I spent Tuesday with a builder of small assembly cells, who sells them from a catalogue to electronics workshops. Connectors there are still placed and pressed in by hand. He wants a table-mounted four-axis SCARA robot arm for every cell: 500 a year.

It must reach 400 mm and carry 3 kg, gripper included. Vertical travel is 112 mm between the stops, with at least 95 mm usable. It presses connectors home with 180 N. His cycle sheets assume 450°/s at the shoulder, 600°/s at the elbow, 800 mm/s vertically and 1,800°/s in tool rotation, the last two at once. Trays stand beside the base, so he wants ±120° at the shoulder and ±125° at the elbow, both the same way at once. Repeatability is ±0.05 mm.

The base gets 240 × 180 mm of table, connectors included but not their plugs. One fitter lifts the robot in: 16 kg at most. The table has four M8 threads on a 140 mm square, and two 6 mm dowels midway along opposite sides. His grippers have a 20 mm pilot, with six M4 screws and a 4 mm pin on a 42 mm circle. An 8 mm vacuum hose must reach their middle.

The cells run two shifts, indoors and dry (IP20), behind a guard. The supply is 200 V, for 800 W of motors; the control cabinet stands apart. Two 6 mm air lines and some signals must be available on the arm.

When power fails, the load must not drop, yet an operator must be able to free it with the guard open. At restart the robot must know its position. Sooner or later a bad program will run an axis into its end at full speed with 3 kg. That may cost a cheap spare, but not a robot.

Factory cost should stay under €3,500 without the cabinet.

---

The worst case is the arm stretched out with 3 kg at 400 mm. About the shoulder, the load gives 3 × 0.4² = 0.48 kg m². I put the outer arm with its drives at 6 kg, 0.3 m out: 0.54. The inner arm, and the motor's rotor as felt through its gear, add about 0.25. That makes nearly 1.3 kg m², which at 450°/s (7.85 rad/s) stores 40 J. Pressing with 180 N at full reach tilts the shoulder by 72 N m and the elbow by 32 N m.

**Two hinges that must not give**

At 400 mm, 0.05 mm is an angle of 0.125 mrad, so backlash is out. Belt reductions with separate bearings would be cheaper, but they stretch and make the joints tall. I take strain wave gears with built-in crossed roller bearings, 50:1, size 20 at the shoulder and 17 at the elbow.

The shoulder's 400 W motor turns 3,750 rpm at full speed. The driver limits it to the gear's 55 N m peak, which gives 55 / 1.3 = 42 rad/s² and full speed in 0.19 s. The elbow has a 200 W motor at 5,000 rpm. Its 34 N m on about 0.24 kg m² reaches full speed in 0.07 s.

Should the elbow motor sit in the base, with a belt through the inner arm? It weighs 0.87 kg, and at 225 mm adds 0.044 kg m², some 3% of the total. That doesn't pay for a long, soft belt, so it stands on the elbow. The shoulder motor hangs inside the base, which keeps the footprint small. Turned adapters centre both motors on their gears.

The links are 225 and 175 mm long. Base and arms hold about 5 kg of aluminium; in iron they would weigh about 13 kg and break the 16 kg limit. At 500 a year, die-casting tools for three large pieces would eat the cost aim, so they are sand cast in A356 with 1° of draft and milled at the seats. The inner arm is ribbed underneath. The cover is the exception: one plain ABS mould without slides, with the side holes drilled afterwards.

**One shaft that lifts and turns**

A separate screw and guide would need a carriage beside the tool. A 16 mm ball screw spline does both jobs on one axis, and its 11 mm bore passes the vacuum hose.

The lead is squeezed from both sides. A 100 W motor gives 0.32 N m continuously, and 0.38 at the nut through 30 and 36 teeth. On a 12 mm lead at 90% that is 2π × 0.384 × 0.9 / 0.012 = 181 N. A 16 mm lead would give only 136 N. At 800 mm/s with full roll, the nut turns 4,000 + 300 rpm; 16 × 4,300 = 68,800, where its supplier allows 70,000. A 10 mm lead would need 81,600. So 12 mm it is, with the motor at 5,160 rpm.

For the roll, a third strain wave gear would be stiffer, but costs far more than belts. Two 3GT stages, 24 to 72 and 18 to 60 teeth, give 10:1 and about 3 N m continuous. At the 9 N m peak the second belt pulls 9 / 0.02865 = 314 N, or 17 N per mm on 18 mm of width, against 20 allowed. The idler slides in the arm to tension that belt; the motors slide with their plates for the others. Aluminium plates and posts lead the small motors' heat into the casting.

A spring brake on the lift motor holds the nut. A small board lets either the controller or a lit button on the arm release it. The button's 24 V is taken ahead of the stop circuit, so it works with the guard open. In a full power cut it would be dead, so a 24 V battery of 1.2 Ah in the cabinet must then feed it, which isn't in the model yet. The controller's brake relay stays off that battery, so the brake is fed only while the button is pressed. A lithium cell in the base keeps the encoders' turn counts.

**Running into the ends**

An outside post would catch the shoulder at a long lever, but stand in the trays' way. Instead a lug on the shoulder adapter runs in a channel in the arm's hub, with a hard polyurethane pad at each end, met at ±132.5°. The pad takes 40 J in about 4.3 mm, so 9 kN on average; I allow 19 kN at the peak. On the lug's 9.8 × 26 mm root, with a 12.5 mm lever, that is 19,000 × 12.5 / 1,104 = 215 MPa. 6061-T6 yields at about 275, but the sharp root needs a fillet. The blow also turns the adapter with 19,000 × 0.0505 = 960 N m. Its six M5 screws hold about 6 × 10,000 × 0.15 × 0.05 = 450 by friction, which leaves 10 kN, or 360 MPa of shear, to one soft dowel. That is beyond its yield, so more dowels must go in. Each pad is held by one M3 screw from below, and is changed with the inner arm lifted off.

The elbow's buffer sits on a steel pin that floats in a rubber cushion, so no thread in the casting takes the blow. It leans 8 mm, and 3.2 kN × 8 / 2 takes about 13 J. The lift ends on a rubber nose tip above the tool flange, and on a buffer ring carried by a tube from the screw nut's flange. Both are reckoned at 4 kN. The tube passes freely through the cover, which therefore takes no load.

**Leads past two joints**

Leads through the joints would need hollow gears and motors, at a price. An outside conduit from base to outer arm keeps the ordinary ones. The harness is clamped at both ends and lies loose between them, so it twists over the whole length; I buy it for 360° a metre. The base's fitting stands 96 mm behind the shoulder. The inner arm is narrowed to 86 mm and clears it by 7 mm at 132°.

The gears, motors, screw, belts, bearings, stock pulleys, harness and connectors are bought. Plates, panels and brackets are laser cut.

**Building and opening it**

The shoulder drive is built on the bench and lowered into the base as one unit; the inner arm follows. The outer arm is filled, wired and covered on the bench, then bolted on from below. The harness's plugs go through the base's fitting one at a time, and are joined at the rear window. The rear panel has enough spare lead to come 150 mm off with everything connected. A new cell is plugged in before the old one comes out. Gauge pins hold shoulder and elbow while their encoders are zeroed.

**Against the brief**

- Reach: met, 225 + 175 = 400 mm.
- Payload of 3 kg: drives sized for it; duty to be tested.
- Travel: met, 112 mm between buffers. The controller stops 2 mm short of each, leaving 108 mm, where 95 are needed.
- Pressing: to be tested. 181 N of continuous thrust leaves only the weight of shaft and gripper to cover the belt's losses, and the gears' tilt ratings must be confirmed for 72 and 32 N m.
- Speeds: met by calculation, though the screw nut has only 2% in hand.
- Swing: ±132° and ±140° singly. Both at once is missed: with the shoulder beyond 105°, the elbow may bend only 115° the same way (less with a wide gripper), or the tool flange comes too near base and conduit. This closes a strip behind the base, 190 to 219 mm from the shoulder. Before release the customer must say whether any tray reaches in there, for it would have to stand farther out.
- Repeatability: to be tested.
- Footprint: met, 214 × 160 mm over collar and sockets, within 240 × 180.
- Mass: met, about 14 kg by estimate.
- Table, gripper and hose: met, with holes, pilot and 42 mm circle to his sizes, and an 11 mm bore for the 8 mm hose.
- Air and signals on the arm: met, two 6 mm lines and an eight-pole socket.
- Supply: met, 200 V and 800 W.
- IP20: met by layout, no opening admits 12.5 mm; the shaft is exposed.
- Two shifts: harness life to be tested; that of gears, screw and belts must be worked out.
- Power failure: missed. The lift's brake holds 200 N against 33 N. The roll has no brake, however. The load tries to unscrew the shaft with 33 × 0.012 / 2π = 0.06 N m, against an estimated 0.2 N m of friction, which is still to be tested. The roll motor must get a spring brake like the lift's, freed by the same button. That makes it 34 mm longer, but the harness ends only 29 mm above it, so the harness's clamp and leads in the outer arm must be laid out anew. The 24 V brake supply gives 0.5 A and must give 1 A, since two brakes at 0.3 A draw 0.6 A.
- Release: met with the guard open; missed in a full power cut until the cabinet has its battery.
- Position at restart: met by the encoders and their cell.
- Runaway: missed at the shoulder until the adapter has more dowels and its lug a fillet. Then to be tested at shoulder, elbow and lift, once the shock on both gears is worked out against their momentary peak torque. The robot must be inspected after a hit, and a shoulder pad replaced. The roll has no stop, and only the controller keeps a folded arm off base and conduit. That limit is a setting in the controller. It must be locked under a password where no program can alter it, and tested at full speed.
- Cost: not costed; quotes must be in before release. Sand castings, belts for the roll, the outside conduit and stock drives serve it.

One thing to tell the customer: the conduit's arch rises as the elbow folds, and its highest point has yet to be measured.

The model that follows doesn't have the roll's brake, the adapter's further dowels and fillet or the cabinet's battery yet, and can't be released without them.

design.py (build123d, millimetres) builds the pieces and their assembly, and ends with product, the parts list, where each made piece names the folder of its shop programs. Its other words: bodies: what moves as one, the first standing still; joins: how the copies of a body hold; joints: a tree, each at 0 in the pose drawn; stops: copies that meet at the end of a range; couples: gears, screws, belts and cables; cables: drawn only; order: each copy with the way it comes from, and how far; show: about six seconds of the product at work; stands: false if it is held, hung or bolted down; mounted: what a wall, door or bench holds; slings: cloth or cord fast to two bodies; part_of: the larger machine; in_place: wound, tied or threaded where it sits; yearly: how many are made in a year; spec: the ratings, loads, sizes and flows of such a product; drives: what moves each axis; tools: tool points with their payload; unit: two parts of one bought reducer or screw. Part 1 of 4:

FILE: design.py
"""Four-axis SCARA robot: 400 mm reach, 112 mm stroke, 3 kg."""

import functools
import math
from types import SimpleNamespace as Sizes

from build123d import *


# ---- Axes -------------------------------------------------------------------------------------
INNER_LENGTH, OUTER_LENGTH = 225, 175
SHOULDER_POSE, ELBOW_POSE = 12, -11  # degrees from straight ahead
SHOULDER_SWING, ELBOW_SWING, ROLL_SWING = 132, 140, 360  # each way
INNER_Z, OUTER_Z = 175, 212  # undersides of the two arms above the table

# ---- Shop standards ---------------------------------------------------------------------------
PITCH = {3: 0.5, 4: 0.7, 5: 0.8, 6: 1, 8: 1.25}
TAP_DRILL = {3: 2.5, 4: 3.3, 5: 4.2, 6: 5}
CLEAR = {3: 3.4, 4: 4.5, 5: 5.5, 8: 9}
CLINCH = {3: (4.2, 6.3, 1.5), 4: (5.4, 7.9, 2)}  # self-clinching nuts: hole, body, height
COUNTERBORE = {3: 6, 4: 7.5, 5: 9.5}
COUNTERSINK = {3: 6.8, 4: 9}
# Screws that clamp metal take medium threadlocker. The cover's go in dry, since it would craze ABS: they have a nylon patch and take 0.35 N m.
CAP_HEAD = {3: 5.5, 4: 7, 5: 8.5, 6: 10, 8: 13}  # ISO 4762, grade 10.9 or better
HEX_KEY = {3: 2.5, 4: 3, 5: 4, 6: 5, 8: 6}
LEAD_IN = 0.5
PILOT_PLAY = 0.03  # comes off a spigot
GEAR_PLAY = 0.01  # the same, h6 in H6, for those that centre a motor on its strain wave gear
REAM_STOCK, REAM_SHORT = 0.2, 0.7  # a reamed hole is drilled so much smaller and deeper
DOWEL_FIT = 0.02  # a dowel is so much tight in the lower piece, and free in the upper
ZERO_PIN = 4  # a gauge pin through two reamed holes holds an axis at its zero while the encoder is set
SHEET = 2.5
DRAFT = 1  # on the sand castings
STOCK = 2  # on their machined faces

# Hat-type strain wave gears with a crossed roller bearing and an Oldham hub, sizes 20 and 17
SHOULDER_GEAR = Sizes(d=90, spigot=70, length=33.5, cup=51, outer_pcd=84, inner_pcd=62, seals=(53, 72))
ELBOW_GEAR = Sizes(d=80, spigot=60, length=32.5, cup=43, outer_pcd=74, inner_pcd=54, seals=(45, 62))
GEAR_RATIO, GEAR_OUTER_BOLTS, GEAR_INNER_BOLTS, GEAR_THREAD = 50, 12, 16, 8
GEAR_RING_START, GEAR_RACE = 13, 3
SEAL_CORD, SEAL_GROOVE, SEAL_GROOVE_WIDE, SEAL_STRETCH = 1.5, 1.2, 2.1, 0.4  # a ring clings to its groove's inner wall
MOTOR_SETBACK, GENERATOR_HUB, GENERATOR_END = 15, 22, 15.3  # from the circular spline's face
# Keys to DIN 6885 A: the depths of seat and keyway, and where the key starts along its shaft
GEAR_KEY = Sizes(size=5, long=20, seat=3, way=2.3, start=7)
LIFT_KEY = Sizes(size=3, long=16, seat=1.8, way=1.4, start=7)  # makers of 40 mm servo motors give their 8 mm shaft this size
IDLER_KEY = Sizes(size=3, long=8, seat=1.8, way=1.4, start=19.2)
GENERATOR_WASHER_D = 20
# AC servo motors with 60 and 40 mm flanges
FRAME_60 = Sizes(side=60, corner=77, flange=7, pilot=50, pilot_high=3, pcd=70, shaft=14, shaft_long=30, encoder=24)
FRAME_40 = Sizes(side=40, corner=54, flange=5, pilot=30, pilot_high=2.5, pcd=46, shaft=8, shaft_long=25, encoder=22)
SHOULDER_STATOR, ELBOW_STATOR, SMALL_STATOR, BRAKE_LONG = 81, 61, 45, 34
PLUG, PLUG_HIGH, SHAFT_FLAT = 12, 7.5, 0.5
# Ball screw spline, low-inertia type
SHAFT_D, SHAFT_BORE, SHAFT_LENGTH, SHAFT_LEAD, SHAFT_PLAIN = 16, 11, 392, 12, 60
NUT = Sizes(ring=42, flange=54, flange_high=5, ring_long=18, pcd=48, sleeve=32, tail=28, nose=10, face_pcd=25, recess=20)
SCREW_NUT_LONG, SPLINE_NUT_LONG = 38, 46.4
BEARING = Sizes(bore=10, outside=22, width=6, split=13.8, seat=21.98)  # 6900 C3, in an N7 seat

# ---- Base -------------------------------------------------------------------------------------
BASE_HIGH, BASE_R, BASE_REAR, BASE_WALL, BASE_EDGE = 165, 57, -136, 6, 3
COLLAR_R, COLLAR_HIGH = 66, 22
FOOT_FRONT, FOOT_WIDE, FOOT_HIGH, FOOT_CORNER, FOOT_EDGE, FOOT_BLEND = 62, 160, 16.5, 5, 1.8, 3
FOOT_SQUARE, FOOT_MIDDLE, FOOT_SEAT, WASHER_8, SPRING_WASHER_8 = 140, -40, 16.8, 1.6, 2  # table face: 4 x M8 on 140 mm
FOOT_PIN, FOOT_PIN_DEEP = 6, 10  # two H7 holes from below, for dowels in the table
RELIEF_WIDE, RELIEF_HIGH, RELIEF_CORNER = 116, 5, 3
BASE_FLOOR, BASE_DECK, BASE_BACK_WALL, BASE_BORE = 11, 14, 11, 82
WINDOW_WIDE, WINDOW_HIGH, WINDOW_Z = 80, 114, 88  # rear opening
BASE_GLAND_X, GLAND_THREAD, GLAND_PITCH = -96, 32, 1.5  # at -91 the inner arm would strike it before the stop's channel ends
BONDING_X, BONDING_Y, BONDING_HEAD_Z = -80, 33, 173  # the table's earth strap goes under the nut on either side; the inner arm passes over them
# A web under the deck faces the window, and carries the harness's clamp and two earth screws; its milled face is kept free of paint
WEB = Sizes(half=31, bottom=111, thick=9, face_top=140, earth_y=24, earth_z=117)
ADAPTER_D, ADAPTER_HIGH, ADAPTER_SEAT, ADAPTER_PCD, ADAPTER_BORE = 117, 9, 2, 100, 44
ADAPTER_BOTTOM, ADAPTER_GRIP, ADAPTER_GEAR_GRIP = ADAPTER_SEAT - MOTOR_SETBACK, 3.8, 9.5
ADAPTER_DOWEL = Sizes(d=6, long=16, angle=60)
# The shoulder's stop: a lug on the adapter stands in a channel in the inner arm's hub, with a pad of hard polyurethane (75 Shore D) at each end.
#   Stretched out with 3 kg, arm and rotor bring 40 J at full speed. The pad takes them in 4.3 mm (15%), with 9 kN on average and under 19 at most,
#   before the channel ends and the arm gets to the conduit fitting. The pads lie open to view from below
STOP_LUG = Sizes(inner=45.6, outer=55.4, half=13, high=22)
STOP_PAD = Sizes(long=28, wide=17, high=20, chamfer=3.5, r=53, room=0.5, screw=21, grip=15)
CHANNEL_R, CHANNEL_DEEP, CHANNEL_CORNER, PAD_ANGLE, STOP_ANGLE = 56, 22, 4, SHOULDER_SWING + 0.5, SHOULDER_SWING + 5.5
RANGE_ANGLES = (45, 75, 105, 135)  # to each side: a further lug, screwed into two of these M6 holes, narrows the swing for a small cell
# Rear panel and what it carries, across and up from its middle
PANEL_WIDE, PANEL_HIGH, PANEL_CORNER, PANEL_SEAT = 100, 134, 7, -132.5
PANEL_SCREWS = [(u, v) for u in (-45, 45) for v in (-55, 0, 55)]
SOCKETS, SOCKET = [(-20, -36), (20, -36)], Sizes(square=27, flange=33.3, thick=1.6, shell=28.6, body=27.2)  # MIL-C-26482 shell 18
PANEL_AIR, PANEL_USER, PANEL_EARTH = [(-29, -6), (-8, -6)], (10, -6), (29, -7)
BATTERY_BOARD, CELL_AT, CELL_CLIP_AT = (-14, 25), (30, 27), (16, 27)
BOARD_WIDE, BOARD_HIGH, BOARD_THICK, BOARD_CORNER, BOARD_HOLE, STANDOFF, STANDOFF_D = 48, 38, 1.6, 2, 3.2, 8, 4.2
BOARD_HOLES = [(u, v) for u in (-20, 20) for v in (-15, 15)]
BOARD_PLUGS = [(-9, 10), (9, 10), (-9, -10), (9, -10)]
# In-line plugs, at which the harness and the shoulder motor part from the rear panel's leads. Each passes through the conduit fitting.
#   Motors, encoders, brake and user have a housing each, and within a housing every lead has its own key, so that no plug enters another's socket
MOTOR_COUPLING = Sizes(wide=9.6, thick=9.6, poles=4, rating="600 V 9 A", colour="white")
ENCODER_COUPLING = Sizes(wide=13, thick=8.3, poles=8, rating="250 V 3 A", colour="black")
BRAKE_COUPLING = Sizes(wide=14.6, thick=6.6, poles=3, rating="250 V 5 A", colour="red")
USER_COUPLING = Sizes(wide=18.5, thick=5, poles=8, rating="100 V 2 A", colour="blue")
COUPLING_HALF, COUPLING_DEEP, COUPLING_WALL, COUPLING_PLAY, COUPLING_RIB, COUPLING_Z = 17, 9, 1, 0.1, 0.9, 66
COUPLING_KEYS = {"A": -2.4, "B": -0.8, "C": 0.8, "D": 2.4}  # where the socket's rib stands
COUPLINGS = {  # housing, key, and where it hangs
    "shoulder motor": (MOTOR_COUPLING, "A", (-112, -44)), "shoulder encoder": (ENCODER_COUPLING, "A", (-112, 43)),
    "elbow motor": (MOTOR_COUPLING, "B", (-60, -20)), "elbow encoder": (ENCODER_COUPLING, "B", (-60, 28)),
    "roll motor": (MOTOR_COUPLING, "C", (-80, -40)), "roll encoder": (ENCODER_COUPLING, "C", (-80, 38)),
    "lift motor": (MOTOR_COUPLING, "D", (-96, -40)), "lift encoder": (ENCODER_COUPLING, "D", (-96, 38)),
    "brake": (BRAKE_COUPLING, "A", (-56, 2)), "user": (USER_COUPLING, "A", (-72, 12))}
CELL_D, CELL_LONG = 14.5, 50.5  # ER14505

# ---- Inner arm, heights from its underside ----------------------------------------------------
INNER_HIGH, INNER_PARTING, SHOULDER_HUB_R, ELBOW_HUB_R, ELBOW_HUB_BOTTOM = 35, 5, 59, 50, 2
BEAM_HALF, BEAM_BLEND = 43, 50  # waisted, so that it is 7 mm clear of the conduit fitting at the stop
BEAM_RIDGE, BEAM_SLOPE, SPINE_HALF, SPINE_BLEND = 32.5, 2, 20, 6
POCKET_START, POCKET_TOP, POCKET_WALL, RIB, CROSS_RIB = 85, 24, 6, 5, 128  # ribbed underside
SHOULDER_CAP_D, ELBOW_CAP_D, CAP_PCD = 112, 82, 48
SHOULDER_ZERO_R, ELBOW_ZERO_R, ELBOW_ZERO_ANGLE, ELBOW_ZERO_DEEP = 51, 45, 60, 8  # holes for the gauge pin
SHOULDER_SEAT = BASE_HIGH + ADAPTER_SEAT + SHOULDER_GEAR.length - INNER_Z
SHOULDER_GRIP, ELBOW_GRIP = 5.8, 5.5

# ---- Outer arm, heights from its underside ----------------------------------------------------
OUTER_R, OUTER_REAR, OUTER_HIGH, OUTER_EDGE = 47.5, 5, 24, 3  # OUTER_REAR: centre of the rear round
NOSE_ROOT_D, NOSE_END_D, NOSE_LONG, NOSE_EDGE, NOSE_BORE = 38, 30, 26, 2.5, 18
# The nose's tip is the lift's upper stop, of NBR, 80 Shore A: it takes the quill's 5.2 J in 3 mm, with 4 kN at most
BUMPER_THICK = 8
NOSE_CAST = NOSE_LONG - BUMPER_THICK
BUMPER_D = NOSE_END_D + (NOSE_ROOT_D - NOSE_END_D) * BUMPER_THICK / NOSE_LONG
RIM_R, RIM_TOP, RIM_START, TRAY_R, TRAY_FLOOR = 45.2, 36, 12, 39, 21  # under the cover
GEAR_SEAT, GEAR_WEB, GEAR_WELL_D, GEAR_BORE = 9, 15, 61, 40
ELBOW_MOTOR_Z = GEAR_SEAT + MOTOR_SETBACK
ELBOW_SEAT = OUTER_Z + GEAR_SEAT - ELBOW_GEAR.length - INNER_Z
WELL_X, WELL_LONG, WELL_WIDE, WELL_FLOOR = 54, 20, 42, 7  # cast pocket
BUFFER_X, BUFFER_D, BUFFER_LONG = 86, 22, 15  # meets the inner arm 1.5 degrees beyond the swing
# The buffer sits on a steel pin that floats in a polyurethane cushion. Arm, rotor and 3 kg bring 13 J at full speed;
#   the pin leans by 8 mm at the buffer and takes them with 3.2 kN
BUFFER_PIN = Sizes(d=13, head=16, head_high=2, washer=22, washer_thick=2)
CUSHION = Sizes(d=32, long=20, lip=2, mouth=27, tight=0.4, squeeze=0.5)  # tight in the arm and on the pin; squeezed by the washer
NUT_SEAT = 18  # spline nut and nut housing stand here
HOUSING_D, HOUSING_BORE, HOUSING_HIGH, HOUSING_DECK, HOUSING_PCD = 76, 62, 73, 10, 69
HOUSING_WINDOW, HOUSING_WINDOW_HIGH, HOUSING_GRIP = 56, 52, 12
HOUSING_DOWEL = Sizes(d=3, long=12, angle=0)
SPLINE_FACE = NUT_SEAT + NUT.flange_high + NUT.nose
SCREW_FACE = NUT_SEAT + HOUSING_HIGH + NUT.flange_high - NUT.ring_long - NUT.nose
SIDE_SCREW_X, SIDE_SCREW_Z = (22, 162), 31

# ---- Belt drives, 3GT --------------------------------------------------------------
BELT_PITCH, PITCH_LINE, BELT_BACK = 3, 0.38, 1.2
TOOTH = Sizes(high=1.14, crown=0.85, flank=1.52, tip=0.25, play=0.01)  # the 3GT form: height, three radii, and the groove's room on each flank
PULLEY_FLANGE, PULLEY_LIP, SET_SCREW = 1, 4, Sizes(m=4, long=5, angles=(0, 90))
LIFT_PULLEY = Sizes(teeth=30, face=10, flanges=1, hub=8, hub_d=20, screw_z=15, bore=FRAME_40.shaft, key=LIFT_KEY)
SCREW_PULLEY = Sizes(teeth=36, face=10, spigot=2, bore=17)
# At the roll's peak of 9 N m the roll belt pulls 84 N (14 a mm of width), 11.5 mm from the motor's flange, and the spline belt 314 N (17 a mm); 20 a mm are allowed
ROLL_PULLEY = Sizes(teeth=24, face=7, flanges=2, hub=8, hub_d=18, screw_z=12, bore=FRAME_40.shaft, key=None)
IDLER_PULLEY = Sizes(teeth=72, face=7, flanges=0, hub=2, hub_d=22, screw_z=3.5, bore=BEARING.bore, key=IDLER_KEY)
PINION = Sizes(teeth=18, face=19, bore=BEARING.bore, press=0.025)
SPLINE_PULLEY = Sizes(teeth=60, face=19, recess=5, bore=18)
LIFT_BELT, ROLL_BELT, SPLINE_BELT = Sizes(long=246, wide=9), Sizes(long=288, wide=6), Sizes(long=228, wide=18)
BLOCK = Sizes(boss=28, deep=14, long=50, flange=5, screws=21, slide=2, shoulder=19, grip=10.2, way=9.6)  # slid and clamped from under the arm
# Plates and posts are of aluminium, and lead the two small motors' heat into the outer arm: 1.2 W/K through the lift's pair of posts
MOTOR_PLATE = Sizes(half=21, thick=6, corner=2, ear=13.8, ear_half=36, notch=2, slide=1.5)  # an ear lies on each post
ROLL_POST, LIFT_POST, POST_WIDE, POST_THICK = 37, 55, 25, 8
ROLL_POST_X, LIFT_POST_X, POST_Y, POST_SCREWS = 48, 76, 31, 7


def pitch_r(pulley):
    return pulley.teeth * BELT_PITCH / (2 * math.pi)


def tip_r(pulley):
    return round(pitch_r(pulley) - PITCH_LINE, 2)


def centres(belt, small, large):
    """Centre distance that a stock belt gives."""
    free = belt.long - math.pi * (pitch_r(small) + pitch_r(large))
    return round((free + math.sqrt(free**2 - 8 * (pitch_r(large) - pitch_r(small)) ** 2)) / 4, 1)


IDLER_X = OUTER_LENGTH - centres(SPLINE_BELT, PINION, SPLINE_PULLEY)
ROLL_X = IDLER_X - centres(ROLL_BELT, ROLL_PULLEY, IDLER_PULLEY)
LIFT_X = OUTER_LENGTH - centres(LIFT_BELT, LIFT_PULLEY, SCREW_PULLEY)
SPLINE_BELT_Z = SPLINE_FACE - SPLINE_PULLEY.recess
IDLER_TOP = PINION.face + IDLER_PULLEY.hub + IDLER_PULLEY.face
ROLL_BELT_Z = SPLINE_BELT_Z + IDLER_TOP - IDLER_PULLEY.face
LIFT_BELT_Z = SCREW_FACE - SCREW_PULLEY.face
ROLL_MOTOR_Z = TRAY_FLOOR + ROLL_POST + MOTOR_PLATE.thick
LIFT_MOTOR_Z = TRAY_FLOOR + LIFT_POST + MOTOR_PLATE.thick
BLOCK_TOP = TRAY_FLOOR + BLOCK.flange
BLOCK_WELL = TRAY_FLOOR - BLOCK.deep - 4.2
IDLER_END = TRAY_FLOOR - BLOCK.deep - 0.1  # the end washer seats on the shaft, and puts no load on the balls
JOURNAL_D, PINION_SEAT_D, IDLER_SEAT_D = BEARING.bore + 0.005, PINION.bore + PINION.press, IDLER_PULLEY.bore - 0.01  # k5, r5, g6
JOURNAL_TOP, JOURNAL_END = BLOCK_TOP - SPLINE_BELT_Z, IDLER_END - SPLINE_BELT_Z

# ---- Cover, heights from its lower edge -------------------------------------------------------
COVER_HIGH, COVER_R, COVER_WALL, COVER_EDGE = 169, 43.7, 2.5, 5
COVER_DRAFT = 0.55
SKIRT_R, SKIRT_HIGH, SKIRT_STEP, SKIRT_BLEND = 48, 17, 4.5, 5
CREASE_X, COVER_SLOPE, CREASE_R = 105, 15.5, 30
BOSS_TOP, BOSS_TOP_D, BOSS_DRAFT, BOSS_BLEND, BOSS_HOLE = 187, 35.5, 2.5, 3.5, 28
HATCH_X, HATCH_LONG, HATCH_WIDE, HATCH_CORNERS = 44.5, 76, 50, (10, 18)  # rear and front corners
BUTTON_BAY = 13  # a bay of the hatch behind the conduit fitting
TOP_SCREWS = [(x, y) for x in (-3, 86) for y in (-21, 21)]
# Bracket under the cover's top
TOP_PANEL_Z = OUTER_HIGH + COVER_HIGH - COVER_WALL - SHEET
TOP_REAR, TOP_STEP, TOP_FRONT, TOP_HALF, TAB_HALF, TAB_DROP = -16, 4, 94, 36, 28, 54
LEG_X, LEG_LONG, LEG_FLANGE, LEG_WINDOW, LEG_WINDOW_Z = 62, 74, 13.7, (46, 92), 72
LEG_HIGH = TOP_PANEL_Z - TRAY_FLOOR
LEG_FOOT_SCREWS, LEG_FOOT_Z, LEG_TOP_SCREWS, LEG_TOP_Y = (-31, 31), 9, (-26, 26), 30.4
LEG_EARTH_Z, BRAKE_BOARD_DROP = 134, 30
ARM_GLAND_X, TOP_AIR, TOP_USER, TOP_BUTTON = 31, [(67, -15), (67, 15)], (76, 0), (13, 29)  # a finger has room before and behind a 14 mm user plug
AIR_THREAD, SMALL_THREAD = 10, 8

# ---- Quill and conduit ------------------------------------------------------------------------
TOOL_Z = 82  # the tool face above the table
TOOL = Sizes(d=51, disc=5, hub=31, high=35, pcd=42, holes=6, screws=(15, 27), screw_x=11.7)
COLLAR = Sizes(d=39, high=10, screws=(5,), screw_x=13)
SLIT, CLAMP_SEAT = 1.6, 4.5
TOOL_PILOT, TOOL_PILOT_DEEP, TOOL_PIN = 20, 2.5, 4  # an H7 recess centres the gripper, and an H7 pin hole clocks it
COLLAR_TURN = -70  # the slit's bearing
# A dog point in a cross hole of the shaft's wall backs the clamp of flange and collar, and clocks them
DOG, TOOL_DOG_Z, TOOL_DOG_LONG, COLLAR_DOG_LONG = Sizes(m=5, d=3.5, point=2.5), 21, 10, 12
# The lift's lower stop: a tube stands on the screw nut's flange and carries the collar's buffer up through the cover's boss
TUBE = Sizes(d=25, bore=18, foot=58, foot_high=4, lip=1.5, bell=40, bell_bore=33, bell_high=12)
COLLAR_BUFFER = Sizes(bore=17, thick=8, proud=3)  # it stands above the boss by as much as it gives
TUBE_Z = NUT_SEAT + HOUSING_HIGH + NUT.flange_high
TUBE_LONG = OUTER_HIGH + BOSS_TOP + COLLAR_BUFFER.proud - COLLAR_BUFFER.thick - TUBE_Z
CONDUIT_D, CONDUIT_ROOT, CONDUIT_WALL, CONDUIT_PITCH, HARNESS_D = 34.5, 30.5, 0.7, 4.5, 24
GLAND = Sizes(d=42, high=35, flats=40, hex=9, floor=15, thread_long=11, latches=4, ribs=5, rib_step=10, turns=(28, 45))
ARCH_POINTS, ARCH_LEADS = [(35, 645), (342, 575)], (50, 22)  # control points along the span and above the table; straight out of each fitting
# A rubber sleeve is moulded onto the leads at each end. It seals in the fitting, and below it a saddle and a clamp squeeze it by 1.6 mm,
#   which holds about 500 N and 5 N m
SLEEVE_D, SLEEVE_TOP = HARNESS_D + 0.6, 8
GRIP = Sizes(bore=23, wide=46, thick=12, gap=0.6, saddle=22.5, ear=9, back=15.5, screws=17)
GRIP_DROPS, HARNESS_TAILS = (35, 21), (44, 30)  # the clamp's middle and the harness's end, below the fitting's seat on the base and on the outer arm
GRIP_BRACKET = Sizes(high=26, flange=46, relief=16, relief_deep=9)  # under the arm's locknut; the fitting's hole runs on through the bend
LEAD_BEND = 3.3  # the radius of every lead's bends, in diameters
LEADS = {  # diameter, then radius and angle in the bundle
    "brake": (3.5, 8.4, 0), "elbow encoder": (4.5, 8.4, 40), "left air": (6, 8.4, 80), "roll encoder": (4.5, 8.4, 120), "lift encoder": (4.5, 8.4, 160),
    "lift motor": (5, 8.4, -160), "roll motor": (5, 8.4, -120), "right air": (6, 8.4, -80), "elbow motor": (5, 8.4, -40), "user": (4, 2, 30), "earth": (2.5, 2.6, -150)}
LEAD_D = {name: d for name, (d, _, _) in LEADS.items()} | {"shoulder motor": 5.5, "shoulder encoder": 4.5}

UP = (Align.CENTER, Align.CENTER, Align.MIN)
ORIGIN = [(0, 0)]


# ---- Features ---------------------------------------------------------------------------------
def tan(degrees):
    return math.tan(math.radians(degrees))


def circle_of(pcd, count, start=0, x=0):
    angles = [math.radians(start + 360 * k / count) for k in range(count)]
    return [(x + pcd / 2 * math.cos(a), pcd / 2 * math.sin(a)) for a in angles]


def disc(d, z0, z1, at=ORIGIN, mode=Mode.ADD, plane=Plane.XY):
    with Locations(*[plane * Pos(x, y, min(z0, z1)) for x, y in at]):
        Cylinder(d / 2, abs(z1 - z0), align=UP, mode=mode)


def bore(d, z0, z1, at=ORIGIN, plane=Plane.XY):
    disc(d, z0, z1, at, Mode.SUBTRACT, plane)


def block(x0, x1, y0, y1, z0, z1, mode=Mode.ADD):
    with Locations(((x0 + x1) / 2, (y0 + y1) / 2, (z0 + z1) / 2)):
        Box(abs(x1 - x0), abs(y1 - y0), abs(z1 - z0), mode=mode)


def sink(d, wide, z, way, at=ORIGIN, plane=Plane.XY):
    """A 90 degree cone from the diameter wide at z down to d; way is +1 or -1, into the metal."""
    with Locations(*[plane * Pos(x, y, z) * Rot(0 if way > 0 else 180, 0, 0) for x, y in at]):
        Cone(wide / 2, d / 2, (wide - d) / 2, align=UP, mode=Mode.SUBTRACT)


def seat(d, mouth, floor, at=ORIGIN):
    """A fitted bore, H7 unless named otherwise, with its lead-in."""
    bore(d, mouth, floor, at)
    sink(d, d + 2 * LEAD_IN, mouth, floor - mouth, at)


def drill_depth(m, deep):
    return round(deep + 2 * PITCH[m], 1)


def tapped(m, z, deep, at, plane=Plane.XY):
    """A blind thread from the face at z; deep is signed."""
    bore(m, z, z + deep, at, plane)
    bore(TAP_DRILL[m], z, z + math.copysign(drill_depth(m, abs(deep)), deep), at, plane)


def reamed(d, z, deep, at, through=False):
    """An H7 pin hole from the face at z, with its lead-in; deep is signed."""
    bore(d, z, z + deep, at)
    sink(d, d + LEAD_IN, z, deep, at)
    if not through:
        bore(round(d - REAM_STOCK, 1), z, z + deep + math.copysign(REAM_SHORT, deep), at)


def corners(profile):
    """Points (radius, z) of a turned profile of (diameter, z) or (diameter, z, chamfer)."""
    points, out = [Vector(p[0] / 2, p[1]) for p in profile], []
    for k, p in enumerate(profile):
        sides = (points[k - 1], points[(k + 1) % len(points)])
        out += [points[k] + (s - points[k]).normalized() * p[2] for s in sides] if len(p) > 2 else [points[k]]
    return [(p.X, p.Y) for p in out]


def turned(profile, mode=Mode.ADD):
    with BuildSketch(Plane.XZ) as section:
        Polygon(*corners(profile), align=None)
    revolve(section.sketch, Axis.Z, mode=mode)


def prism(sketch, z0, z1, taper=0, mode=Mode.ADD, plane=Plane.XY):
    extrude(plane * Pos(0, 0, z0) * sketch, abs(z1 - z0), dir=plane.z_dir * math.copysign(1, z1 - z0), taper=taper, mode=mode)


def oblong(x0, x1, r):
    with BuildSketch() as outline:
        with Locations(((x0 + x1) / 2, 0)):
            SlotCenterToCenter(x1 - x0, 2 * r)
    return outline.sketch


def rounded(long, wide, r, at=ORIGIN):
    with BuildSketch() as outline:
        with Locations(*at):
            RectangleRounded(long, wide, r)
    return outline.sketch


def hexagon(flats, turn=30):
    with BuildSketch() as outline:
        RegularPolygon(flats / 2, 6, major_radius=False, rotation=turn)
    return outline.sketch


def level(edges, z, within=0.01):
    return [e for e in edges if z - within <= e.bounding_box().min.Z and e.bounding_box().max.Z <= z + within]


# ---- Hole patterns ----------------------------------------------------------------------------
def inner_bolts(gear):
    return circle_of(gear.inner_pcd, GEAR_INNER_BOLTS, 180 / GEAR_INNER_BOLTS)


def outer_bolts(gear, x=0):
    return circle_of(gear.outer_pcd, GEAR_OUTER_BOLTS, 0, x)


def motor_bolts(frame, x=0):
    return circle_of(frame.pcd, 4, 45, x)


def posts(x=0):
    return [(x + i * POST_SCREWS, j * POST_Y) for i in (-1, 1) for j in (-1, 1)]


def cap_bolts(x=0):
    return circle_of(CAP_PCD, 3, 90, x)


def nut_bolts(x=0):
    return circle_of(NUT.pcd, 6, 0, x)


def housing_bolts(x=0):
    return [(x + HOUSING_PCD / 2 * math.cos(math.radians(a)), HOUSING_PCD / 2 * math.sin(math.radians(a))) for a in (-100, -35, 35, 100)]


def housing_pin(x=0):
    return circle_of(HOUSING_PCD, 1, HOUSING_DOWEL.angle, x)


def elbow_zero(x=0):
    return circle_of(2 * ELBOW_ZERO_R, 1, ELBOW_ZERO_ANGLE, x)


FOOT_BOLTS = [(FOOT_MIDDLE + i * FOOT_SQUARE / 2, j * FOOT_SQUARE / 2) for i in (-1, 1) for j in (-1, 1)]
FOOT_PINS = [(FOOT_MIDDLE, j * FOOT_SQUARE / 2) for j in (-1, 1)]
ADAPTER_BOLTS, ADAPTER_PIN = circle_of(ADAPTER_PCD, 6, 30), circle_of(ADAPTER_PCD, 1, ADAPTER_DOWEL.angle)
BONDING = [(BONDING_X, -BONDING_Y), (BONDING_X, BONDING_Y)]
SHOULDER_ZERO = [(SHOULDER_ZERO_R, 0)]
FACE_BOLTS = circle_of(NUT.face_pcd, 6)
BLOCK_BOLTS = [(IDLER_X, -BLOCK.screws), (IDLER_X, BLOCK.screws)]
SOCKET_BOLTS = [(u + i * SOCKET.square / 2, v + j * SOCKET.square / 2) for u, v in SOCKETS for i in (-1, 1) for j in (-1, 1)]
PANEL_STANDOFFS = [(BATTERY_BOARD[0] + u, BATTERY_BOARD[1] + v) for u, v in BOARD_HOLES]
LEG_BOLTS = [(LEG_X + x, y) for x in LEG_TOP_SCREWS for y in (-LEG_TOP_Y, LEG_TOP_Y)]
TOOL_BOLTS, TOOL_PIN_AT = circle_of(TOOL.pcd, TOOL.holes, 30), circle_of(TOOL.pcd, 1, 180)
POST_HOLES = [(-POST_SCREWS, 0), (POST_SCREWS, 0)]
RANGE_HOLES = [circle_of(STOP_LUG.inner + STOP_LUG.outer, 1, side * angle)[0] for side in (-1, 1) for angle in RANGE_ANGLES]
GRIP_BOLTS = [(-GRIP.screws, 0), (GRIP.screws, 0)]
WEB_FACE = BASE_GLAND_X + GRIP.saddle
WEB_BOLTS, WEB_EARTHS = [(y, BASE_HIGH - GRIP_DROPS[0]) for y, _ in GRIP_BOLTS], [(-WEB.earth_y, WEB.earth_z), (WEB.earth_y, WEB.earth_z)]
THREAD_DEEP = Sizes(adapter=9.5, bonding=10, panel=9, motor=10, cap=6.3, elbow_motor=11.5, post=12.5, nut=8.5, housing=10, journal=9, pad=6.3, pin=12)
PANEL_PLANE = Plane((PANEL_SEAT, 0, WINDOW_Z), x_dir=(0, 1, 0), z_dir=(1, 0, 0))  # its z points into the base
SIDES = [Plane((0, 0, 0), x_dir=(1, 0, 0), z_dir=(0, -1, 0)), Plane((0, 0, 0), x_dir=(1, 0, 0), z_dir=(0, 1, 0))]


# ---- Base -------------------------------------------------------------------------------------
def base_plan(r, rear, corner):
    """Round in front, square behind; the back leans away from the parting at y = 0."""
    with BuildSketch() as plan:
        with BuildLine():
            Polyline((0, r), (rear + r * tan(DRAFT), r), (rear, 0), (rear + r * tan(DRAFT), -r), (0, -r))
            ThreePointArc((0, -r), (r, 0), (0, r))
        make_face()
        fillet([v for v in plan.vertices() if v.X < -1 and abs(v.Y) > 1], corner)
    return plan.sketch


def base_half(side):
    """The half that lies toward side (+1 or -1) of the parting at y = 0, and is drafted from it."""
    half = FOOT_WIDE / 2

    def drafted(x, z, out_x, out_z):
        split(bisect_by=Plane((x, 0, z), z_dir=(out_x, side * tan(DRAFT), out_z)), keep=Keep.BOTTOM)

    with BuildPart() as lower:
        block(BASE_REAR - 20, FOOT_FRONT + 5, -half, half, 0, FOOT_HIGH + 5)
        drafted(FOOT_FRONT, 0, 1, 0)
        fillet(lower.edges().filter_by(Axis.Z).sort_by(Axis.X)[2:], FOOT_CORNER)
        drafted(0, FOOT_HIGH + half * tan(DRAFT), 0, 1)
        fillet([e for e in level(lower.edges(), FOOT_HIGH, 4) if e.center().X > BASE_REAR], FOOT_EDGE)
        prism(base_plan(BASE_R, BASE_REAR - 10, BASE_EDGE), FOOT_HIGH - 1, BASE_HIGH)
        fillet(level(lower.edges(Select.NEW), FOOT_HIGH, 4), FOOT_BLEND)
        drafted(BASE_REAR, 0, -1, 0)
        back = lower.faces().sort_by(Axis.X)[0].edges()
        fillet([e for e in back if e not in level(back, 0) + level(back, BASE_HIGH)], FOOT_EDGE - 0.2)
    with BuildPart() as collar:
        disc(2 * COLLAR_R, BASE_HIGH - COLLAR_HIGH - 5, BASE_HIGH)
        drafted(0, BASE_HIGH - COLLAR_HIGH, 0, -1)
        fillet(collar.faces().sort_by(Axis.Z)[0].edges(), FOOT_EDGE)
    with BuildPart() as skin:
        add([lower.part, collar.part])
        fillet([e for e in skin.edges(Select.NEW) if e.bounding_box().min.Z < BASE_HIGH - 1], FOOT_EDGE + 0.2)
        fillet(level(skin.edges(), BASE_HIGH), FOOT_EDGE - 0.3)
        split(bisect_by=Plane.ZX, keep=Keep.TOP if side > 0 else Keep.BOTTOM)
    return skin.part


@functools.cache
def base_skin():
    with BuildPart() as skin:
        add([base_half(1), base_half(-1)])
    return skin.part


@functools.cache
def base_room():
    with BuildPart() as room:
        prism(base_plan(BASE_R - BASE_WALL, BASE_REAR + BASE_BACK_WALL, 5), BASE_FLOOR, BASE_HIGH - BASE_DECK)
        fillet(level(room.edges(), BASE_FLOOR) + level(room.edges(), BASE_HIGH - BASE_DECK), 3)
        web = rounded(WEB.thick + STOCK, 2 * WEB.half, 3, [(WEB_FACE + (WEB.thick - STOCK) / 2, 0)])
        prism(web, WEB.bottom, BASE_HIGH, mode=Mode.SUBTRACT)
        fillet(level(room.edges(Select.NEW), BASE_HIGH - BASE_DECK), 3)
        prism(rounded(WINDOW_WIDE, WINDOW_HIGH, 8), -30, 12, plane=PANEL_PLANE)
    return room.part


def make_base():
    with BuildPart() as base:
        add(base_skin())
        add(base_room(), mode=Mode.SUBTRACT)
        prism(rounded(RELIEF_WIDE, 2 * RELIEF_HIGH, RELIEF_CORNER), BASE_REAR - 1, FOOT_FRONT + 1, mode=Mode.SUBTRACT, plane=Plane.YZ)
        bore(CLEAR[8], 0, FOOT_HIGH + 2, FOOT_BOLTS)
        reamed(FOOT_PIN, 0, FOOT_PIN_DEEP, FOOT_PINS)
        seat(BASE_BORE, BASE_HIGH, BASE_HIGH - BASE_DECK - 1)
        tapped(5, BASE_HIGH, -THREAD_DEEP.adapter, ADAPTER_BOLTS)
        reamed(ADAPTER_DOWEL.d - DOWEL_FIT, BASE_HIGH, -ADAPTER_DOWEL.long / 2, ADAPTER_PIN)
        tapped(5, BASE_HIGH, -THREAD_DEEP.bonding, BONDING)
        bore(GLAND_THREAD, BASE_HIGH - BASE_DECK - 1, BASE_HIGH, [(BASE_GLAND_X, 0)])
        prism(rounded(PANEL_WIDE + 1, PANEL_HIGH + 1, PANEL_CORNER + 0.5), 0, -10, mode=Mode.SUBTRACT, plane=PANEL_PLANE)
        bore(4, 0, THREAD_DEEP.panel, PANEL_SCREWS, PANEL_PLANE)
        block(WEB_FACE - STOCK, WEB_FACE, -WEB.half, WEB.half, WEB.bottom, WEB.face_top, Mode.SUBTRACT)
        bore(4, WEB_FACE, WEB_FACE + WEB.thick, WEB_BOLTS + WEB_EARTHS, Plane.YZ)
    return base.part


def rear_panel_outline():
    with BuildSketch() as flat:
        RectangleRounded(PANEL_WIDE, PANEL_HIGH, PANEL_CORNER)
        for d, at in ((CLEAR[4], PANEL_SCREWS), (SOCKET.body + 0.6, SOCKETS), (AIR_THREAD + 0.3, PANEL_AIR), (SMALL_THREAD + 0.3, [PANEL_USER])):
            with Locations(*at):
                Circle(d / 2, mode=Mode.SUBTRACT)
    return flat.sketch


def make_rear_panel():
    with BuildPart() as panel:
        prism(rear_panel_outline(), 0, SHEET)
        bore(CLINCH[3][0], 0, SHEET, SOCKET_BOLTS + [CELL_CLIP_AT])
        bore(4, 0, SHEET, [PANEL_EARTH])
        bore(STANDOFF_D, 0, SHEET, PANEL_STANDOFFS)
    return panel.part


MOTOR_SEAL_D = FRAME_60.pilot + 2 * SEAL_CORD + 0.6  # an O-ring round the pilot keeps the grease off the motor below
LUG_TOP = ADAPTER_HIGH + STOP_LUG.high
ADAPTER_PROFILE = [
    (FRAME_60.pilot, ADAPTER_BOTTOM + SEAL_GROOVE, 0.3), (MOTOR_SEAL_D, ADAPTER_BOTTOM + SEAL_GROOVE), (MOTOR_SEAL_D, ADAPTER_BOTTOM),
    (BASE_BORE - PILOT_PLAY, ADAPTER_BOTTOM, 1), (BASE_BORE - PILOT_PLAY, 0), (ADAPTER_D, 0, LEAD_IN),
    (ADAPTER_D, ADAPTER_HIGH, LEAD_IN), (2 * STOP_LUG.outer, ADAPTER_HIGH), (2 * STOP_LUG.outer, LUG_TOP), (2 * STOP_LUG.inner, LUG_TOP), (2 * STOP_LUG.inner, ADAPTER_HIGH),
    (SHOULDER_GEAR.spigot, ADAPTER_HIGH, LEAD_IN), (SHOULDER_GEAR.spigot, ADAPTER_SEAT), (ADAPTER_BORE, ADAPTER_SEAT, LEAD_IN),
    (ADAPTER_BORE, ADAPTER_BOTTOM + 3.5), (FRAME_60.pilot, ADAPTER_BOTTOM + 3.5)]


def make_shoulder_adapter():
    with BuildSketch() as beside_lug:
        Circle(ADAPTER_D / 2)
        Rectangle(ADAPTER_D, 2 * STOP_LUG.half, align=(Align.MAX, Align.CENTER), mode=Mode.SUBTRACT)
    with BuildPart() as adapter:
        turned(ADAPTER_PROFILE)
        prism(beside_lug.sketch, ADAPTER_HIGH, LUG_TOP, mode=Mode.SUBTRACT)
        reamed(ADAPTER_DOWEL.d + DOWEL_FIT, 0, ADAPTER_HIGH, ADAPTER_PIN, through=True)
        reamed(ZERO_PIN, ADAPTER_HIGH, -ADAPTER_HIGH, SHOULDER_ZERO, through=True)
        bore(6, 0, ADAPTER_HIGH, RANGE_HOLES)
        bore(CLEAR[5], 0, ADAPTER_HIGH, ADAPTER_BOLTS)
        bore(COUNTERBORE[5], ADAPTER_GRIP, ADAPTER_HIGH, ADAPTER_BOLTS)
        bore(CLEAR[3], ADAPTER_BOTTOM, ADAPTER_SEAT, inner_bolts(SHOULDER_GEAR))
        bore(COUNTERBORE[3], ADAPTER_BOTTOM, ADAPTER_SEAT - ADAPTER_GEAR_GRIP, inner_bolts(SHOULDER_GEAR))
        tapped(4, ADAPTER_BOTTOM, THREAD_DEEP.motor, motor_bolts(FRAME_60))
    return adapter.part


def stop_pad_outline(grow=0):
    """The lug meets it at x = 0; its rear corners clear those of its pocket."""
    with BuildSketch() as outline:
        Rectangle(STOP_PAD.long, STOP_PAD.wide, align=(Align.MIN, Align.CENTER))
        chamfer(outline.vertices().group_by(Axis.X)[-1], STOP_PAD.chamfer)
        if grow:
            offset(amount=grow, kind=Kind.INTERSECTION)
    return outline.sketch


def make_stop_pad():
    with BuildPart() as pad:
        prism(stop_pad_outline(), 0, STOP_PAD.high)
        bore(CLEAR[3], 0, STOP_PAD.high, [(STOP_PAD.screw, 0)])
        bore(COUNTERBORE[3], 0, STOP_PAD.high - STOP_PAD.grip, [(STOP_PAD.screw, 0)])
    return pad.part


def washer(d, hole, thick):
    with BuildPart() as ring:
        disc(d, 0, thick)
        bore(hole, 0, thick)
    return ring.part


def make_generator_washer():
    return washer(GENERATOR_WASHER_D, CLEAR[5], SHEET)


def board():
    with BuildPart() as bare:
        prism(rounded(BOARD_WIDE, BOARD_HIGH, BOARD_CORNER), 0, BOARD_THICK)
        bore(BOARD_HOLE, 0, BOARD_THICK, BOARD_HOLES)
    return bare.part


def make_battery_board():
    return board()


def make_brake_board():
    return board()


# ---- Inner arm --------------------------------------------------------------------------------
def beam_plan(half, inset, blend):
    """A bar that blends into both hubs."""
    with BuildSketch() as plan:
        Rectangle(INNER_LENGTH, 2 * half, align=(Align.MIN, Align.CENTER))
        Circle(SHOULDER_HUB_R - inset)
        with Locations((INNER_LENGTH, 0)):
            Circle(ELBOW_HUB_R - inset)
        fillet([v for v in plan.vertices() if abs(v.Y) > 1], blend)
    return plan.sketch


def rib_pockets():
    with BuildSketch() as pockets:
        with Locations(((POCKET_START + INNER_LENGTH) / 2, 0)):
            Rectangle(INNER_LENGTH - POCKET_START, 2 * (BEAM_HALF - POCKET_WALL))
        with Locations((INNER_LENGTH, 0)):
            Rectangle(2 * ELBOW_HUB_R + 2, 2 * ELBOW_HUB_R, mode=Mode.SUBTRACT)
        Rectangle(2 * INNER_LENGTH, RIB, mode=Mode.SUBTRACT)
        with Locations((CROSS_RIB, 0)):
            Rectangle(RIB, 2 * SHOULDER_HUB_R, mode=Mode.SUBTRACT)
        fillet(pockets.vertices(), 4)
    with BuildPart() as hollows:
        prism(pockets.sketch, INNER_PARTING, POCKET_TOP, 2)
        fillet(level(hollows.edges(), POCKET_TOP), 2.5)
    return hollows.part


@functools.cache
def inner_skin():
    with BuildPart() as beam:
        prism(beam_plan(BEAM_HALF, 2.5, BEAM_BLEND), INNER_PARTING, INNER_HIGH + 3, DRAFT)
        with BuildSketch(Plane.YZ):
            edge = BEAM_RIDGE - SHOULDER_HUB_R * tan(BEAM_SLOPE)
            Polygon((-SHOULDER_HUB_R, 0), (SHOULDER_HUB_R, 0), (SHOULDER_HUB_R, edge), (0, BEAM_RIDGE), (-SHOULDER_HUB_R, edge), align=None)
        extrude(amount=2 * INNER_LENGTH, both=True, mode=Mode.INTERSECT)
        fillet([e for e in beam.edges() if e.bounding_box().min.Z > POCKET_TOP and e.bounding_box().size.X > 0.1 and abs(e.center().Y) > 1], 1.5)
    with BuildPart() as spine:
        prism(beam_plan(SPINE_HALF, 3.5, SPINE_BLEND), INNER_HIGH - 8, INNER_HIGH, 20)
    with BuildPart() as hubs:
        for x, r, bottom in ((0, SHOULDER_HUB_R, 0), (INNER_LENGTH, ELBOW_HUB_R, ELBOW_HUB_BOTTOM)):
            with BuildSketch(Plane.XZ) as section:
                Polygon((x, bottom), (x + r - 0.1, bottom), (x + r, INNER_PARTING - 0.5), (x + r - (INNER_HIGH - INNER_PARTING) * tan(DRAFT), INNER_HIGH), (x, INNER_HIGH), align=None)
                fillet(section.vertices().sort_by_distance((x + r, INNER_HIGH))[0], 1.5)
            revolve(axis=Axis((x, 0, 0), (0, 0, 1)))
    with BuildPart() as skin:
        add([beam.part, spine.part, hubs.part])
    return skin.part


def stop_channel(inset=0):
    """The way of the adapter's lug through the hub; each end lies flat on the lug at STOP_ANGLE."""
    apex = (STOP_LUG.half - inset) / math.sin(math.radians(STOP_ANGLE))
    spread = CHANNEL_R * tan(180 - STOP_ANGLE)
    with BuildSketch() as channel:
        Circle(CHANNEL_R - inset)
        Polygon((apex, 0), (apex + CHANNEL_R, -spread), (apex + CHANNEL_R, spread), align=None, mode=Mode.SUBTRACT)
        if inset < CHANNEL_CORNER:
            fillet([v for v in channel.vertices() if abs(v.Y) > 1], CHANNEL_CORNER - inset)
    return channel.sketch


def pad_place(side):
    """On the hub's underside: the pad's face lies flat on the lug at PAD_ANGLE."""
    return Rot(0, 0, side * (90 - PAD_ANGLE)) * Pos(STOP_LUG.half, side * STOP_PAD.r)


PAD_POCKET = Sizes(start=-CHANNEL_CORNER, end=STOP_PAD.long, half=STOP_PAD.wide / 2 + STOP_PAD.room)
PAD_BOLTS = [tuple((pad_place(side) * Pos(STOP_PAD.screw, 0)).position)[:2] for side in (-1, 1)]


def make_inner_arm():
    elbow, recess = [(INNER_LENGTH, 0)], ELBOW_HUB_BOTTOM + SHEET
    with BuildPart() as arm:
        add(inner_skin())
        add(rib_pockets(), mode=Mode.SUBTRACT)
        seat(SHOULDER_GEAR.d, 0, SHOULDER_SEAT)
        prism(stop_channel(), 0, CHANNEL_DEEP, mode=Mode.SUBTRACT)
        pocket = rounded(PAD_POCKET.end - PAD_POCKET.start, 2 * PAD_POCKET.half, CHANNEL_CORNER, [((PAD_POCKET.start + PAD_POCKET.end) / 2, 0)])
        for side in (-1, 1):
            prism(pad_place(side) * pocket, 0, CHANNEL_DEEP, mode=Mode.SUBTRACT)
        tapped(3, CHANNEL_DEEP, THREAD_DEEP.pad, PAD_BOLTS)
        reamed(ZERO_PIN, 0, INNER_HIGH, SHOULDER_ZERO, through=True)
        reamed(ZERO_PIN, INNER_HIGH, -INNER_HIGH, elbow_zero(INNER_LENGTH), through=True)
        bore(CLEAR[3], SHOULDER_SEAT, INNER_HIGH, outer_bolts(SHOULDER_GEAR))
        bore(COUNTERBORE[3], SHOULDER_SEAT + SHOULDER_GRIP, INNER_HIGH, outer_bolts(SHOULDER_GEAR))
        tapped(3, INNER_HIGH, -THREAD_DEEP.cap, cap_bolts())
        seat(ELBOW_GEAR.d, INNER_HIGH, ELBOW_SEAT, elbow)
        bore(ELBOW_CAP_D + 0.6, ELBOW_HUB_BOTTOM, recess, elbow)
        bore(CLEAR[3], recess, ELBOW_SEAT, outer_bolts(ELBOW_GEAR, INNER_LENGTH))
        bore(COUNTERBORE[3], recess, ELBOW_SEAT - ELBOW_GRIP, outer_bolts(ELBOW_GEAR, INNER_LENGTH))
        tapped(3, recess, THREAD_DEEP.cap, cap_bolts(INNER_LENGTH))
    return arm.part

def cap(d):
    with BuildPart() as lid:
        disc(d, 0, SHEET)
        bore(CLEAR[3], 0, SHEET, cap_bolts())
        sink(CLEAR[3], COUNTERSINK[3], SHEET, -1, cap_bolts())
    return lid.part


def make_shoulder_cap():
    return cap(SHOULDER_CAP_D)


def make_elbow_cap():
    return cap(ELBOW_CAP_D)


# ---- Outer arm --------------------------------------------------------------------------------
@functools.cache
def outer_skin():
    nose = [(OUTER_LENGTH, 0)]
    with BuildPart() as skin:
        prism(oblong(OUTER_REAR, OUTER_LENGTH, OUTER_R), OUTER_HIGH, 0, DRAFT)
        fillet(level(skin.edges(), 0), OUTER_EDGE)
        with Locations((*nose[0], -NOSE_CAST)):
            Cone(BUMPER_D / 2, NOSE_ROOT_D / 2, NOSE_CAST, align=UP)
        fillet([e for e in level(skin.edges(), 0) if e.geom_type == GeomType.CIRCLE and e.radius < NOSE_ROOT_D / 2 + 1], OUTER_EDGE)
    return skin.part


def well():
    """The cast pocket under the roll motor."""
    with BuildPart() as pocket:
        prism(rounded(WELL_LONG, WELL_WIDE, 6, [(WELL_X, 0)]), OUTER_HIGH, WELL_FLOOR, 2)
        fillet(level(pocket.edges(), WELL_FLOOR), 3)
    return pocket.part


def side_points(xs, z, side):
    return [(x, z if side == 0 else -z) for x in xs]


def make_outer_arm():
    nose, tail = [(OUTER_LENGTH, 0)], SPLINE_FACE - SPLINE_NUT_LONG
    with BuildPart() as rim:
        prism(oblong(0, OUTER_LENGTH, RIM_R), OUTER_HIGH, RIM_TOP)
        block(-RIM_R, RIM_START, -RIM_R, RIM_R, OUTER_HIGH, RIM_TOP, Mode.SUBTRACT)
    with BuildPart() as arm:
        add([outer_skin(), rim.part])
        prism(oblong(0, OUTER_LENGTH, TRAY_R), TRAY_FLOOR, RIM_TOP, mode=Mode.SUBTRACT)
        add(well(), mode=Mode.SUBTRACT)
        # elbow gear and motor
        seat(ELBOW_GEAR.spigot, 0, GEAR_SEAT)
        bore(GEAR_WELL_D, TRAY_FLOOR, GEAR_WEB)
        seat(GEAR_BORE, GEAR_WEB, GEAR_SEAT)
        bore(CLEAR[3], GEAR_SEAT, GEAR_WEB, inner_bolts(ELBOW_GEAR))
        tapped(4, TRAY_FLOOR, -THREAD_DEEP.elbow_motor, motor_bolts(FRAME_60))
        seat(CUSHION.d - CUSHION.tight, TRAY_FLOOR, CUSHION.lip, [(BUFFER_X, 0)])
        bore(CUSHION.mouth, 0, CUSHION.lip, [(BUFFER_X, 0)])
        reamed(ZERO_PIN, 0, ELBOW_ZERO_DEEP, elbow_zero())
        # motor posts and idler block
        tapped(4, TRAY_FLOOR, -THREAD_DEEP.post, posts(ROLL_POST_X) + posts(LIFT_POST_X))
        prism(oblong(IDLER_X - BLOCK.slide, IDLER_X + BLOCK.slide, BLOCK.boss / 2 + 0.1), BLOCK_WELL, TRAY_FLOOR, mode=Mode.SUBTRACT)
        for x, y in BLOCK_BOLTS:
            for wide, top in ((CLEAR[4], TRAY_FLOOR), (BLOCK.way, TRAY_FLOOR - BLOCK.grip)):
                prism(Pos(x, y) * oblong(-BLOCK.slide, BLOCK.slide, wide / 2), 0, top, mode=Mode.SUBTRACT)
        # spline nut and nut housing
        seat(HOUSING_D, TRAY_FLOOR, NUT_SEAT, nose)
        seat(NUT.ring, NUT_SEAT, NUT_SEAT + NUT.flange_high - NUT.ring_long - 0.5, nose)
        bore(NUT.tail + 1, tail - 0.6, NUT_SEAT, nose)
        bore(NOSE_BORE, -NOSE_CAST, tail, nose)
        tapped(3, NUT_SEAT, -THREAD_DEEP.nut, nut_bolts(OUTER_LENGTH))
        reamed(HOUSING_DOWEL.d - DOWEL_FIT, NUT_SEAT, -HOUSING_DOWEL.long / 2, housing_pin(OUTER_LENGTH))
        bore(CLEAR[4], 0, NUT_SEAT, housing_bolts(OUTER_LENGTH))
        bore(COUNTERBORE[4], 0, NUT_SEAT - HOUSING_GRIP, housing_bolts(OUTER_LENGTH))
        # through the rim: cover and bracket
        for k, side in enumerate(SIDES):
            feet = side_points([LEG_X + x for x in LEG_FOOT_SCREWS], TRAY_FLOOR + LEG_FOOT_Z, k)
            bore(4, TRAY_R - 1, RIM_R, side_points(SIDE_SCREW_X, SIDE_SCREW_Z, k), side)
            bore(CLEAR[4], TRAY_R - 1, RIM_R, feet, side)
            sink(CLEAR[4], COUNTERSINK[4], RIM_R, -1, feet, side)
    return arm.part


PIN_LONG = BUFFER_LONG + CUSHION.long - CUSHION.squeeze
PIN_PROFILE = [
    (0, -BUFFER_PIN.head_high), (BUFFER_PIN.head, -BUFFER_PIN.head_high, LEAD_IN), (BUFFER_PIN.head, 0), (BUFFER_PIN.d, 0), (BUFFER_PIN.d, PIN_LONG, 1), (0, PIN_LONG)]


def make_buffer_pin():
    """The buffer stands on its head, at z = 0."""
    with BuildPart() as pin:
        turned(PIN_PROFILE)
        tapped(6, PIN_LONG, -THREAD_DEEP.pin, ORIGIN)
    return pin.part


ELBOW_ADAPTER_HIGH = ELBOW_MOTOR_Z - TRAY_FLOOR
ELBOW_ADAPTER_PROFILE = [
    (GENERATOR_HUB + 10, GEAR_SEAT + 1 - TRAY_FLOOR, LEAD_IN), (GEAR_BORE - GEAR_PLAY, GEAR_SEAT + 1 - TRAY_FLOOR, LEAD_IN), (GEAR_BORE - GEAR_PLAY, -2.5), (GEAR_WELL_D - 2, -2.5, LEAD_IN),
    (GEAR_WELL_D - 2, 0), (FRAME_60.corner, 0, 0.3), (FRAME_60.corner, ELBOW_ADAPTER_HIGH, 0.3), (FRAME_60.pilot, ELBOW_ADAPTER_HIGH, LEAD_IN), (FRAME_60.pilot, -0.3), (GENERATOR_HUB + 10, -0.3)]


def make_elbow_adapter():
    with BuildPart() as adapter:
        turned(ELBOW_ADAPTER_PROFILE)
        bore(CLEAR[4], 0, ELBOW_ADAPTER_HIGH, motor_bolts(FRAME_60))
    return adapter.part


HOUSING_PROFILE = [
    (HOUSING_BORE, 0, LEAD_IN), (HOUSING_D - PILOT_PLAY, 0, LEAD_IN), (HOUSING_D - PILOT_PLAY, HOUSING_HIGH, 1), (NUT.ring, HOUSING_HIGH, LEAD_IN),
    (NUT.ring, HOUSING_HIGH - HOUSING_DECK, LEAD_IN), (HOUSING_BORE, HOUSING_HIGH - HOUSING_DECK)]


def make_nut_housing():
    with BuildPart() as housing:
        turned(HOUSING_PROFILE)
        block(-HOUSING_D, 0, -HOUSING_WINDOW / 2, HOUSING_WINDOW / 2, 0, HOUSING_WINDOW_HIGH, Mode.SUBTRACT)
        tapped(4, 0, THREAD_DEEP.housing, housing_bolts())
        reamed(HOUSING_DOWEL.d + DOWEL_FIT, 0, HOUSING_DOWEL.long / 2 + 1, housing_pin())
        bore(3, HOUSING_HIGH - HOUSING_DECK, HOUSING_HIGH, nut_bolts())
    return housing.part


TUBE_PROFILE = [
    (NUT.flange + 0.1, -TUBE.lip, 0.3), (TUBE.foot, -TUBE.lip, 0.3), (TUBE.foot, TUBE.foot_high, LEAD_IN), (TUBE.bell, TUBE.foot_high), (TUBE.bell, TUBE.bell_high + 2),
    (TUBE.d, TUBE.bell_high + 2 + (TUBE.bell - TUBE.d) / 2), (TUBE.d, TUBE_LONG, 0.3), (TUBE.bore, TUBE_LONG, 0.3), (TUBE.bore, TUBE.bell_high + (TUBE.bell_bore - TUBE.bore) / 2),
    (TUBE.bell_bore, TUBE.bell_high), (TUBE.bell_bore, 0), (NUT.flange + 0.1, 0)]


def make_stop_tube():
    with BuildPart() as tube:
        turned(TUBE_PROFILE)
        bore(CLEAR[3], 0, TUBE.foot_high, nut_bolts())
    return tube.part


def motor_post(high):
    with BuildPart() as post:
        block(-POST_WIDE / 2, POST_WIDE / 2, -POST_THICK / 2, POST_THICK / 2, 0, high)
        bore(CLEAR[4], 0, high, POST_HOLES)
    return post.part


def make_roll_post():
    return motor_post(ROLL_POST)


def make_lift_post():
    return motor_post(LIFT_POST)


def motor_plate_outline(posts_x):
    """posts_x: how far the middle of the posts lies from the motor's axis."""
    plate = MOTOR_PLATE
    with BuildSketch() as flat:
        Rectangle(2 * plate.half, 2 * plate.half + 2 * plate.notch)
        with Locations((posts_x, 0)):
            Rectangle(2 * plate.ear, 2 * plate.ear_half)
        if posts_x - plate.ear < -plate.half - plate.notch:  # the ears reach round the other motor
            with Locations((-plate.half - plate.notch, 0)):
                Rectangle(2 * plate.ear, 2 * plate.half + plate.notch, align=(Align.MAX, Align.CENTER), mode=Mode.SUBTRACT)
        fillet(flat.vertices(), plate.corner)
        Circle(FRAME_40.pilot / 2 + 0.1, mode=Mode.SUBTRACT)
        with Locations(*posts(posts_x)):
            SlotCenterToCenter(2 * plate.slide, CLEAR[4], mode=Mode.SUBTRACT)
    return flat.sketch


def motor_plate(posts_x):
    with BuildPart() as plate:
        prism(motor_plate_outline(posts_x), 0, MOTOR_PLATE.thick)
        bore(4, 0, MOTOR_PLATE.thick, motor_bolts(FRAME_40))
    return plate.part


def make_motor_plate():
    return motor_plate(ROLL_POST_X - ROLL_X)


def make_lift_plate():
    return motor_plate(LIFT_POST_X - LIFT_X)


def make_idler_block():
    with BuildPart() as housing:
        prism(rounded(BLOCK.boss, BLOCK.long, 4), 0, BLOCK.flange)
        disc(BLOCK.boss - 0.1, -BLOCK.deep, 0)
        bore(BLOCK.shoulder, -BLOCK.deep, BLOCK.flange)
        seat(BEARING.seat, BLOCK.flange, BLOCK.flange - BEARING.width)
        seat(BEARING.seat, -BLOCK.deep, BEARING.width - BLOCK.deep)
        bore(4, 0, BLOCK.flange, [(0, y) for _, y in BLOCK_BOLTS])
    return housing.part


# ---- Pulleys: z = 0 where the teeth begin -----------------------------------------------------
def crossing(a, ra, b, rb):
    """Where two circles meet, left of the line from centre a to centre b."""
    span, along = (b - a).length, (b - a).normalized()
    run = (ra**2 - rb**2 + span**2) / (2 * span)
    return a + along * run + Vector(-along.Y, along.X) * math.sqrt(ra**2 - run**2)


@functools.cache
def toothed_outline(teeth):
    """A 3GT wheel: each groove is a round root between two curved flanks, with rounded tips."""
    r, step = tip_r(Sizes(teeth=teeth)), 360 / teeth
    crown, flank = TOOTH.crown + TOOTH.play, TOOTH.flank + TOOTH.play
    root_centre = Vector(r - TOOTH.high + TOOTH.crown, 0)
    flank_centre = Vector(r, -math.sqrt((flank - crown) ** 2 - (r - root_centre.X) ** 2))
    tip_centre = crossing(Vector(), r - TOOTH.tip, flank_centre, flank + TOOTH.tip)
    side = [root_centre + (root_centre - flank_centre).normalized() * crown, flank_centre + (tip_centre - flank_centre).normalized() * flank, tip_centre.normalized() * r]
    other = [Vector(p.X, -p.Y) for p in reversed(side)]
    points = [p.rotate(Axis.Z, k * step) for k in range(teeth) for p in other + side]
    with BuildSketch() as wheel:
        with BuildLine():
            for start, end, radius in zip(points, points[1:] + points[:1], [-TOOTH.tip, flank, crown, flank, -TOOTH.tip, -r] * teeth):
                RadiusArc(start, end, radius)
        make_face()
    return wheel.sketch


def flange_d(pulley):
    return round(2 * tip_r(pulley) + PULLEY_LIP)


def screw_pulley_profile():
    p, d, spigot = SCREW_PULLEY, 2 * tip_r(SCREW_PULLEY), NUT.recess - PILOT_PLAY
    return [(p.bore, 0, 0.3), (d, 0), (d, p.face), (spigot, p.face), (spigot, p.face + p.spigot, 0.3), (p.bore, p.face + p.spigot, 0.3)]


def spline_pulley_profile():
    p, d = SPLINE_PULLEY, 2 * tip_r(SPLINE_PULLEY)
    return [(NUT.sleeve, 0, LEAD_IN), (d, 0), (d, p.face), (p.bore, p.face, 0.3), (p.bore, p.recess), (NUT.sleeve, p.recess)]


def nut_pulley(pulley, profile):
    """Turned from toothed pulley bar."""
    with BuildPart() as wheel:
        prism(toothed_outline(pulley.teeth), 0, max(p[1] for p in profile))
        turned([(d + (d == 2 * tip_r(pulley)), *rest) for d, *rest in profile], Mode.INTERSECT)
        bore(CLEAR[3], 0, pulley.face, FACE_BOLTS)
    return wheel.part


def make_screw_pulley():
    return nut_pulley(SCREW_PULLEY, screw_pulley_profile())
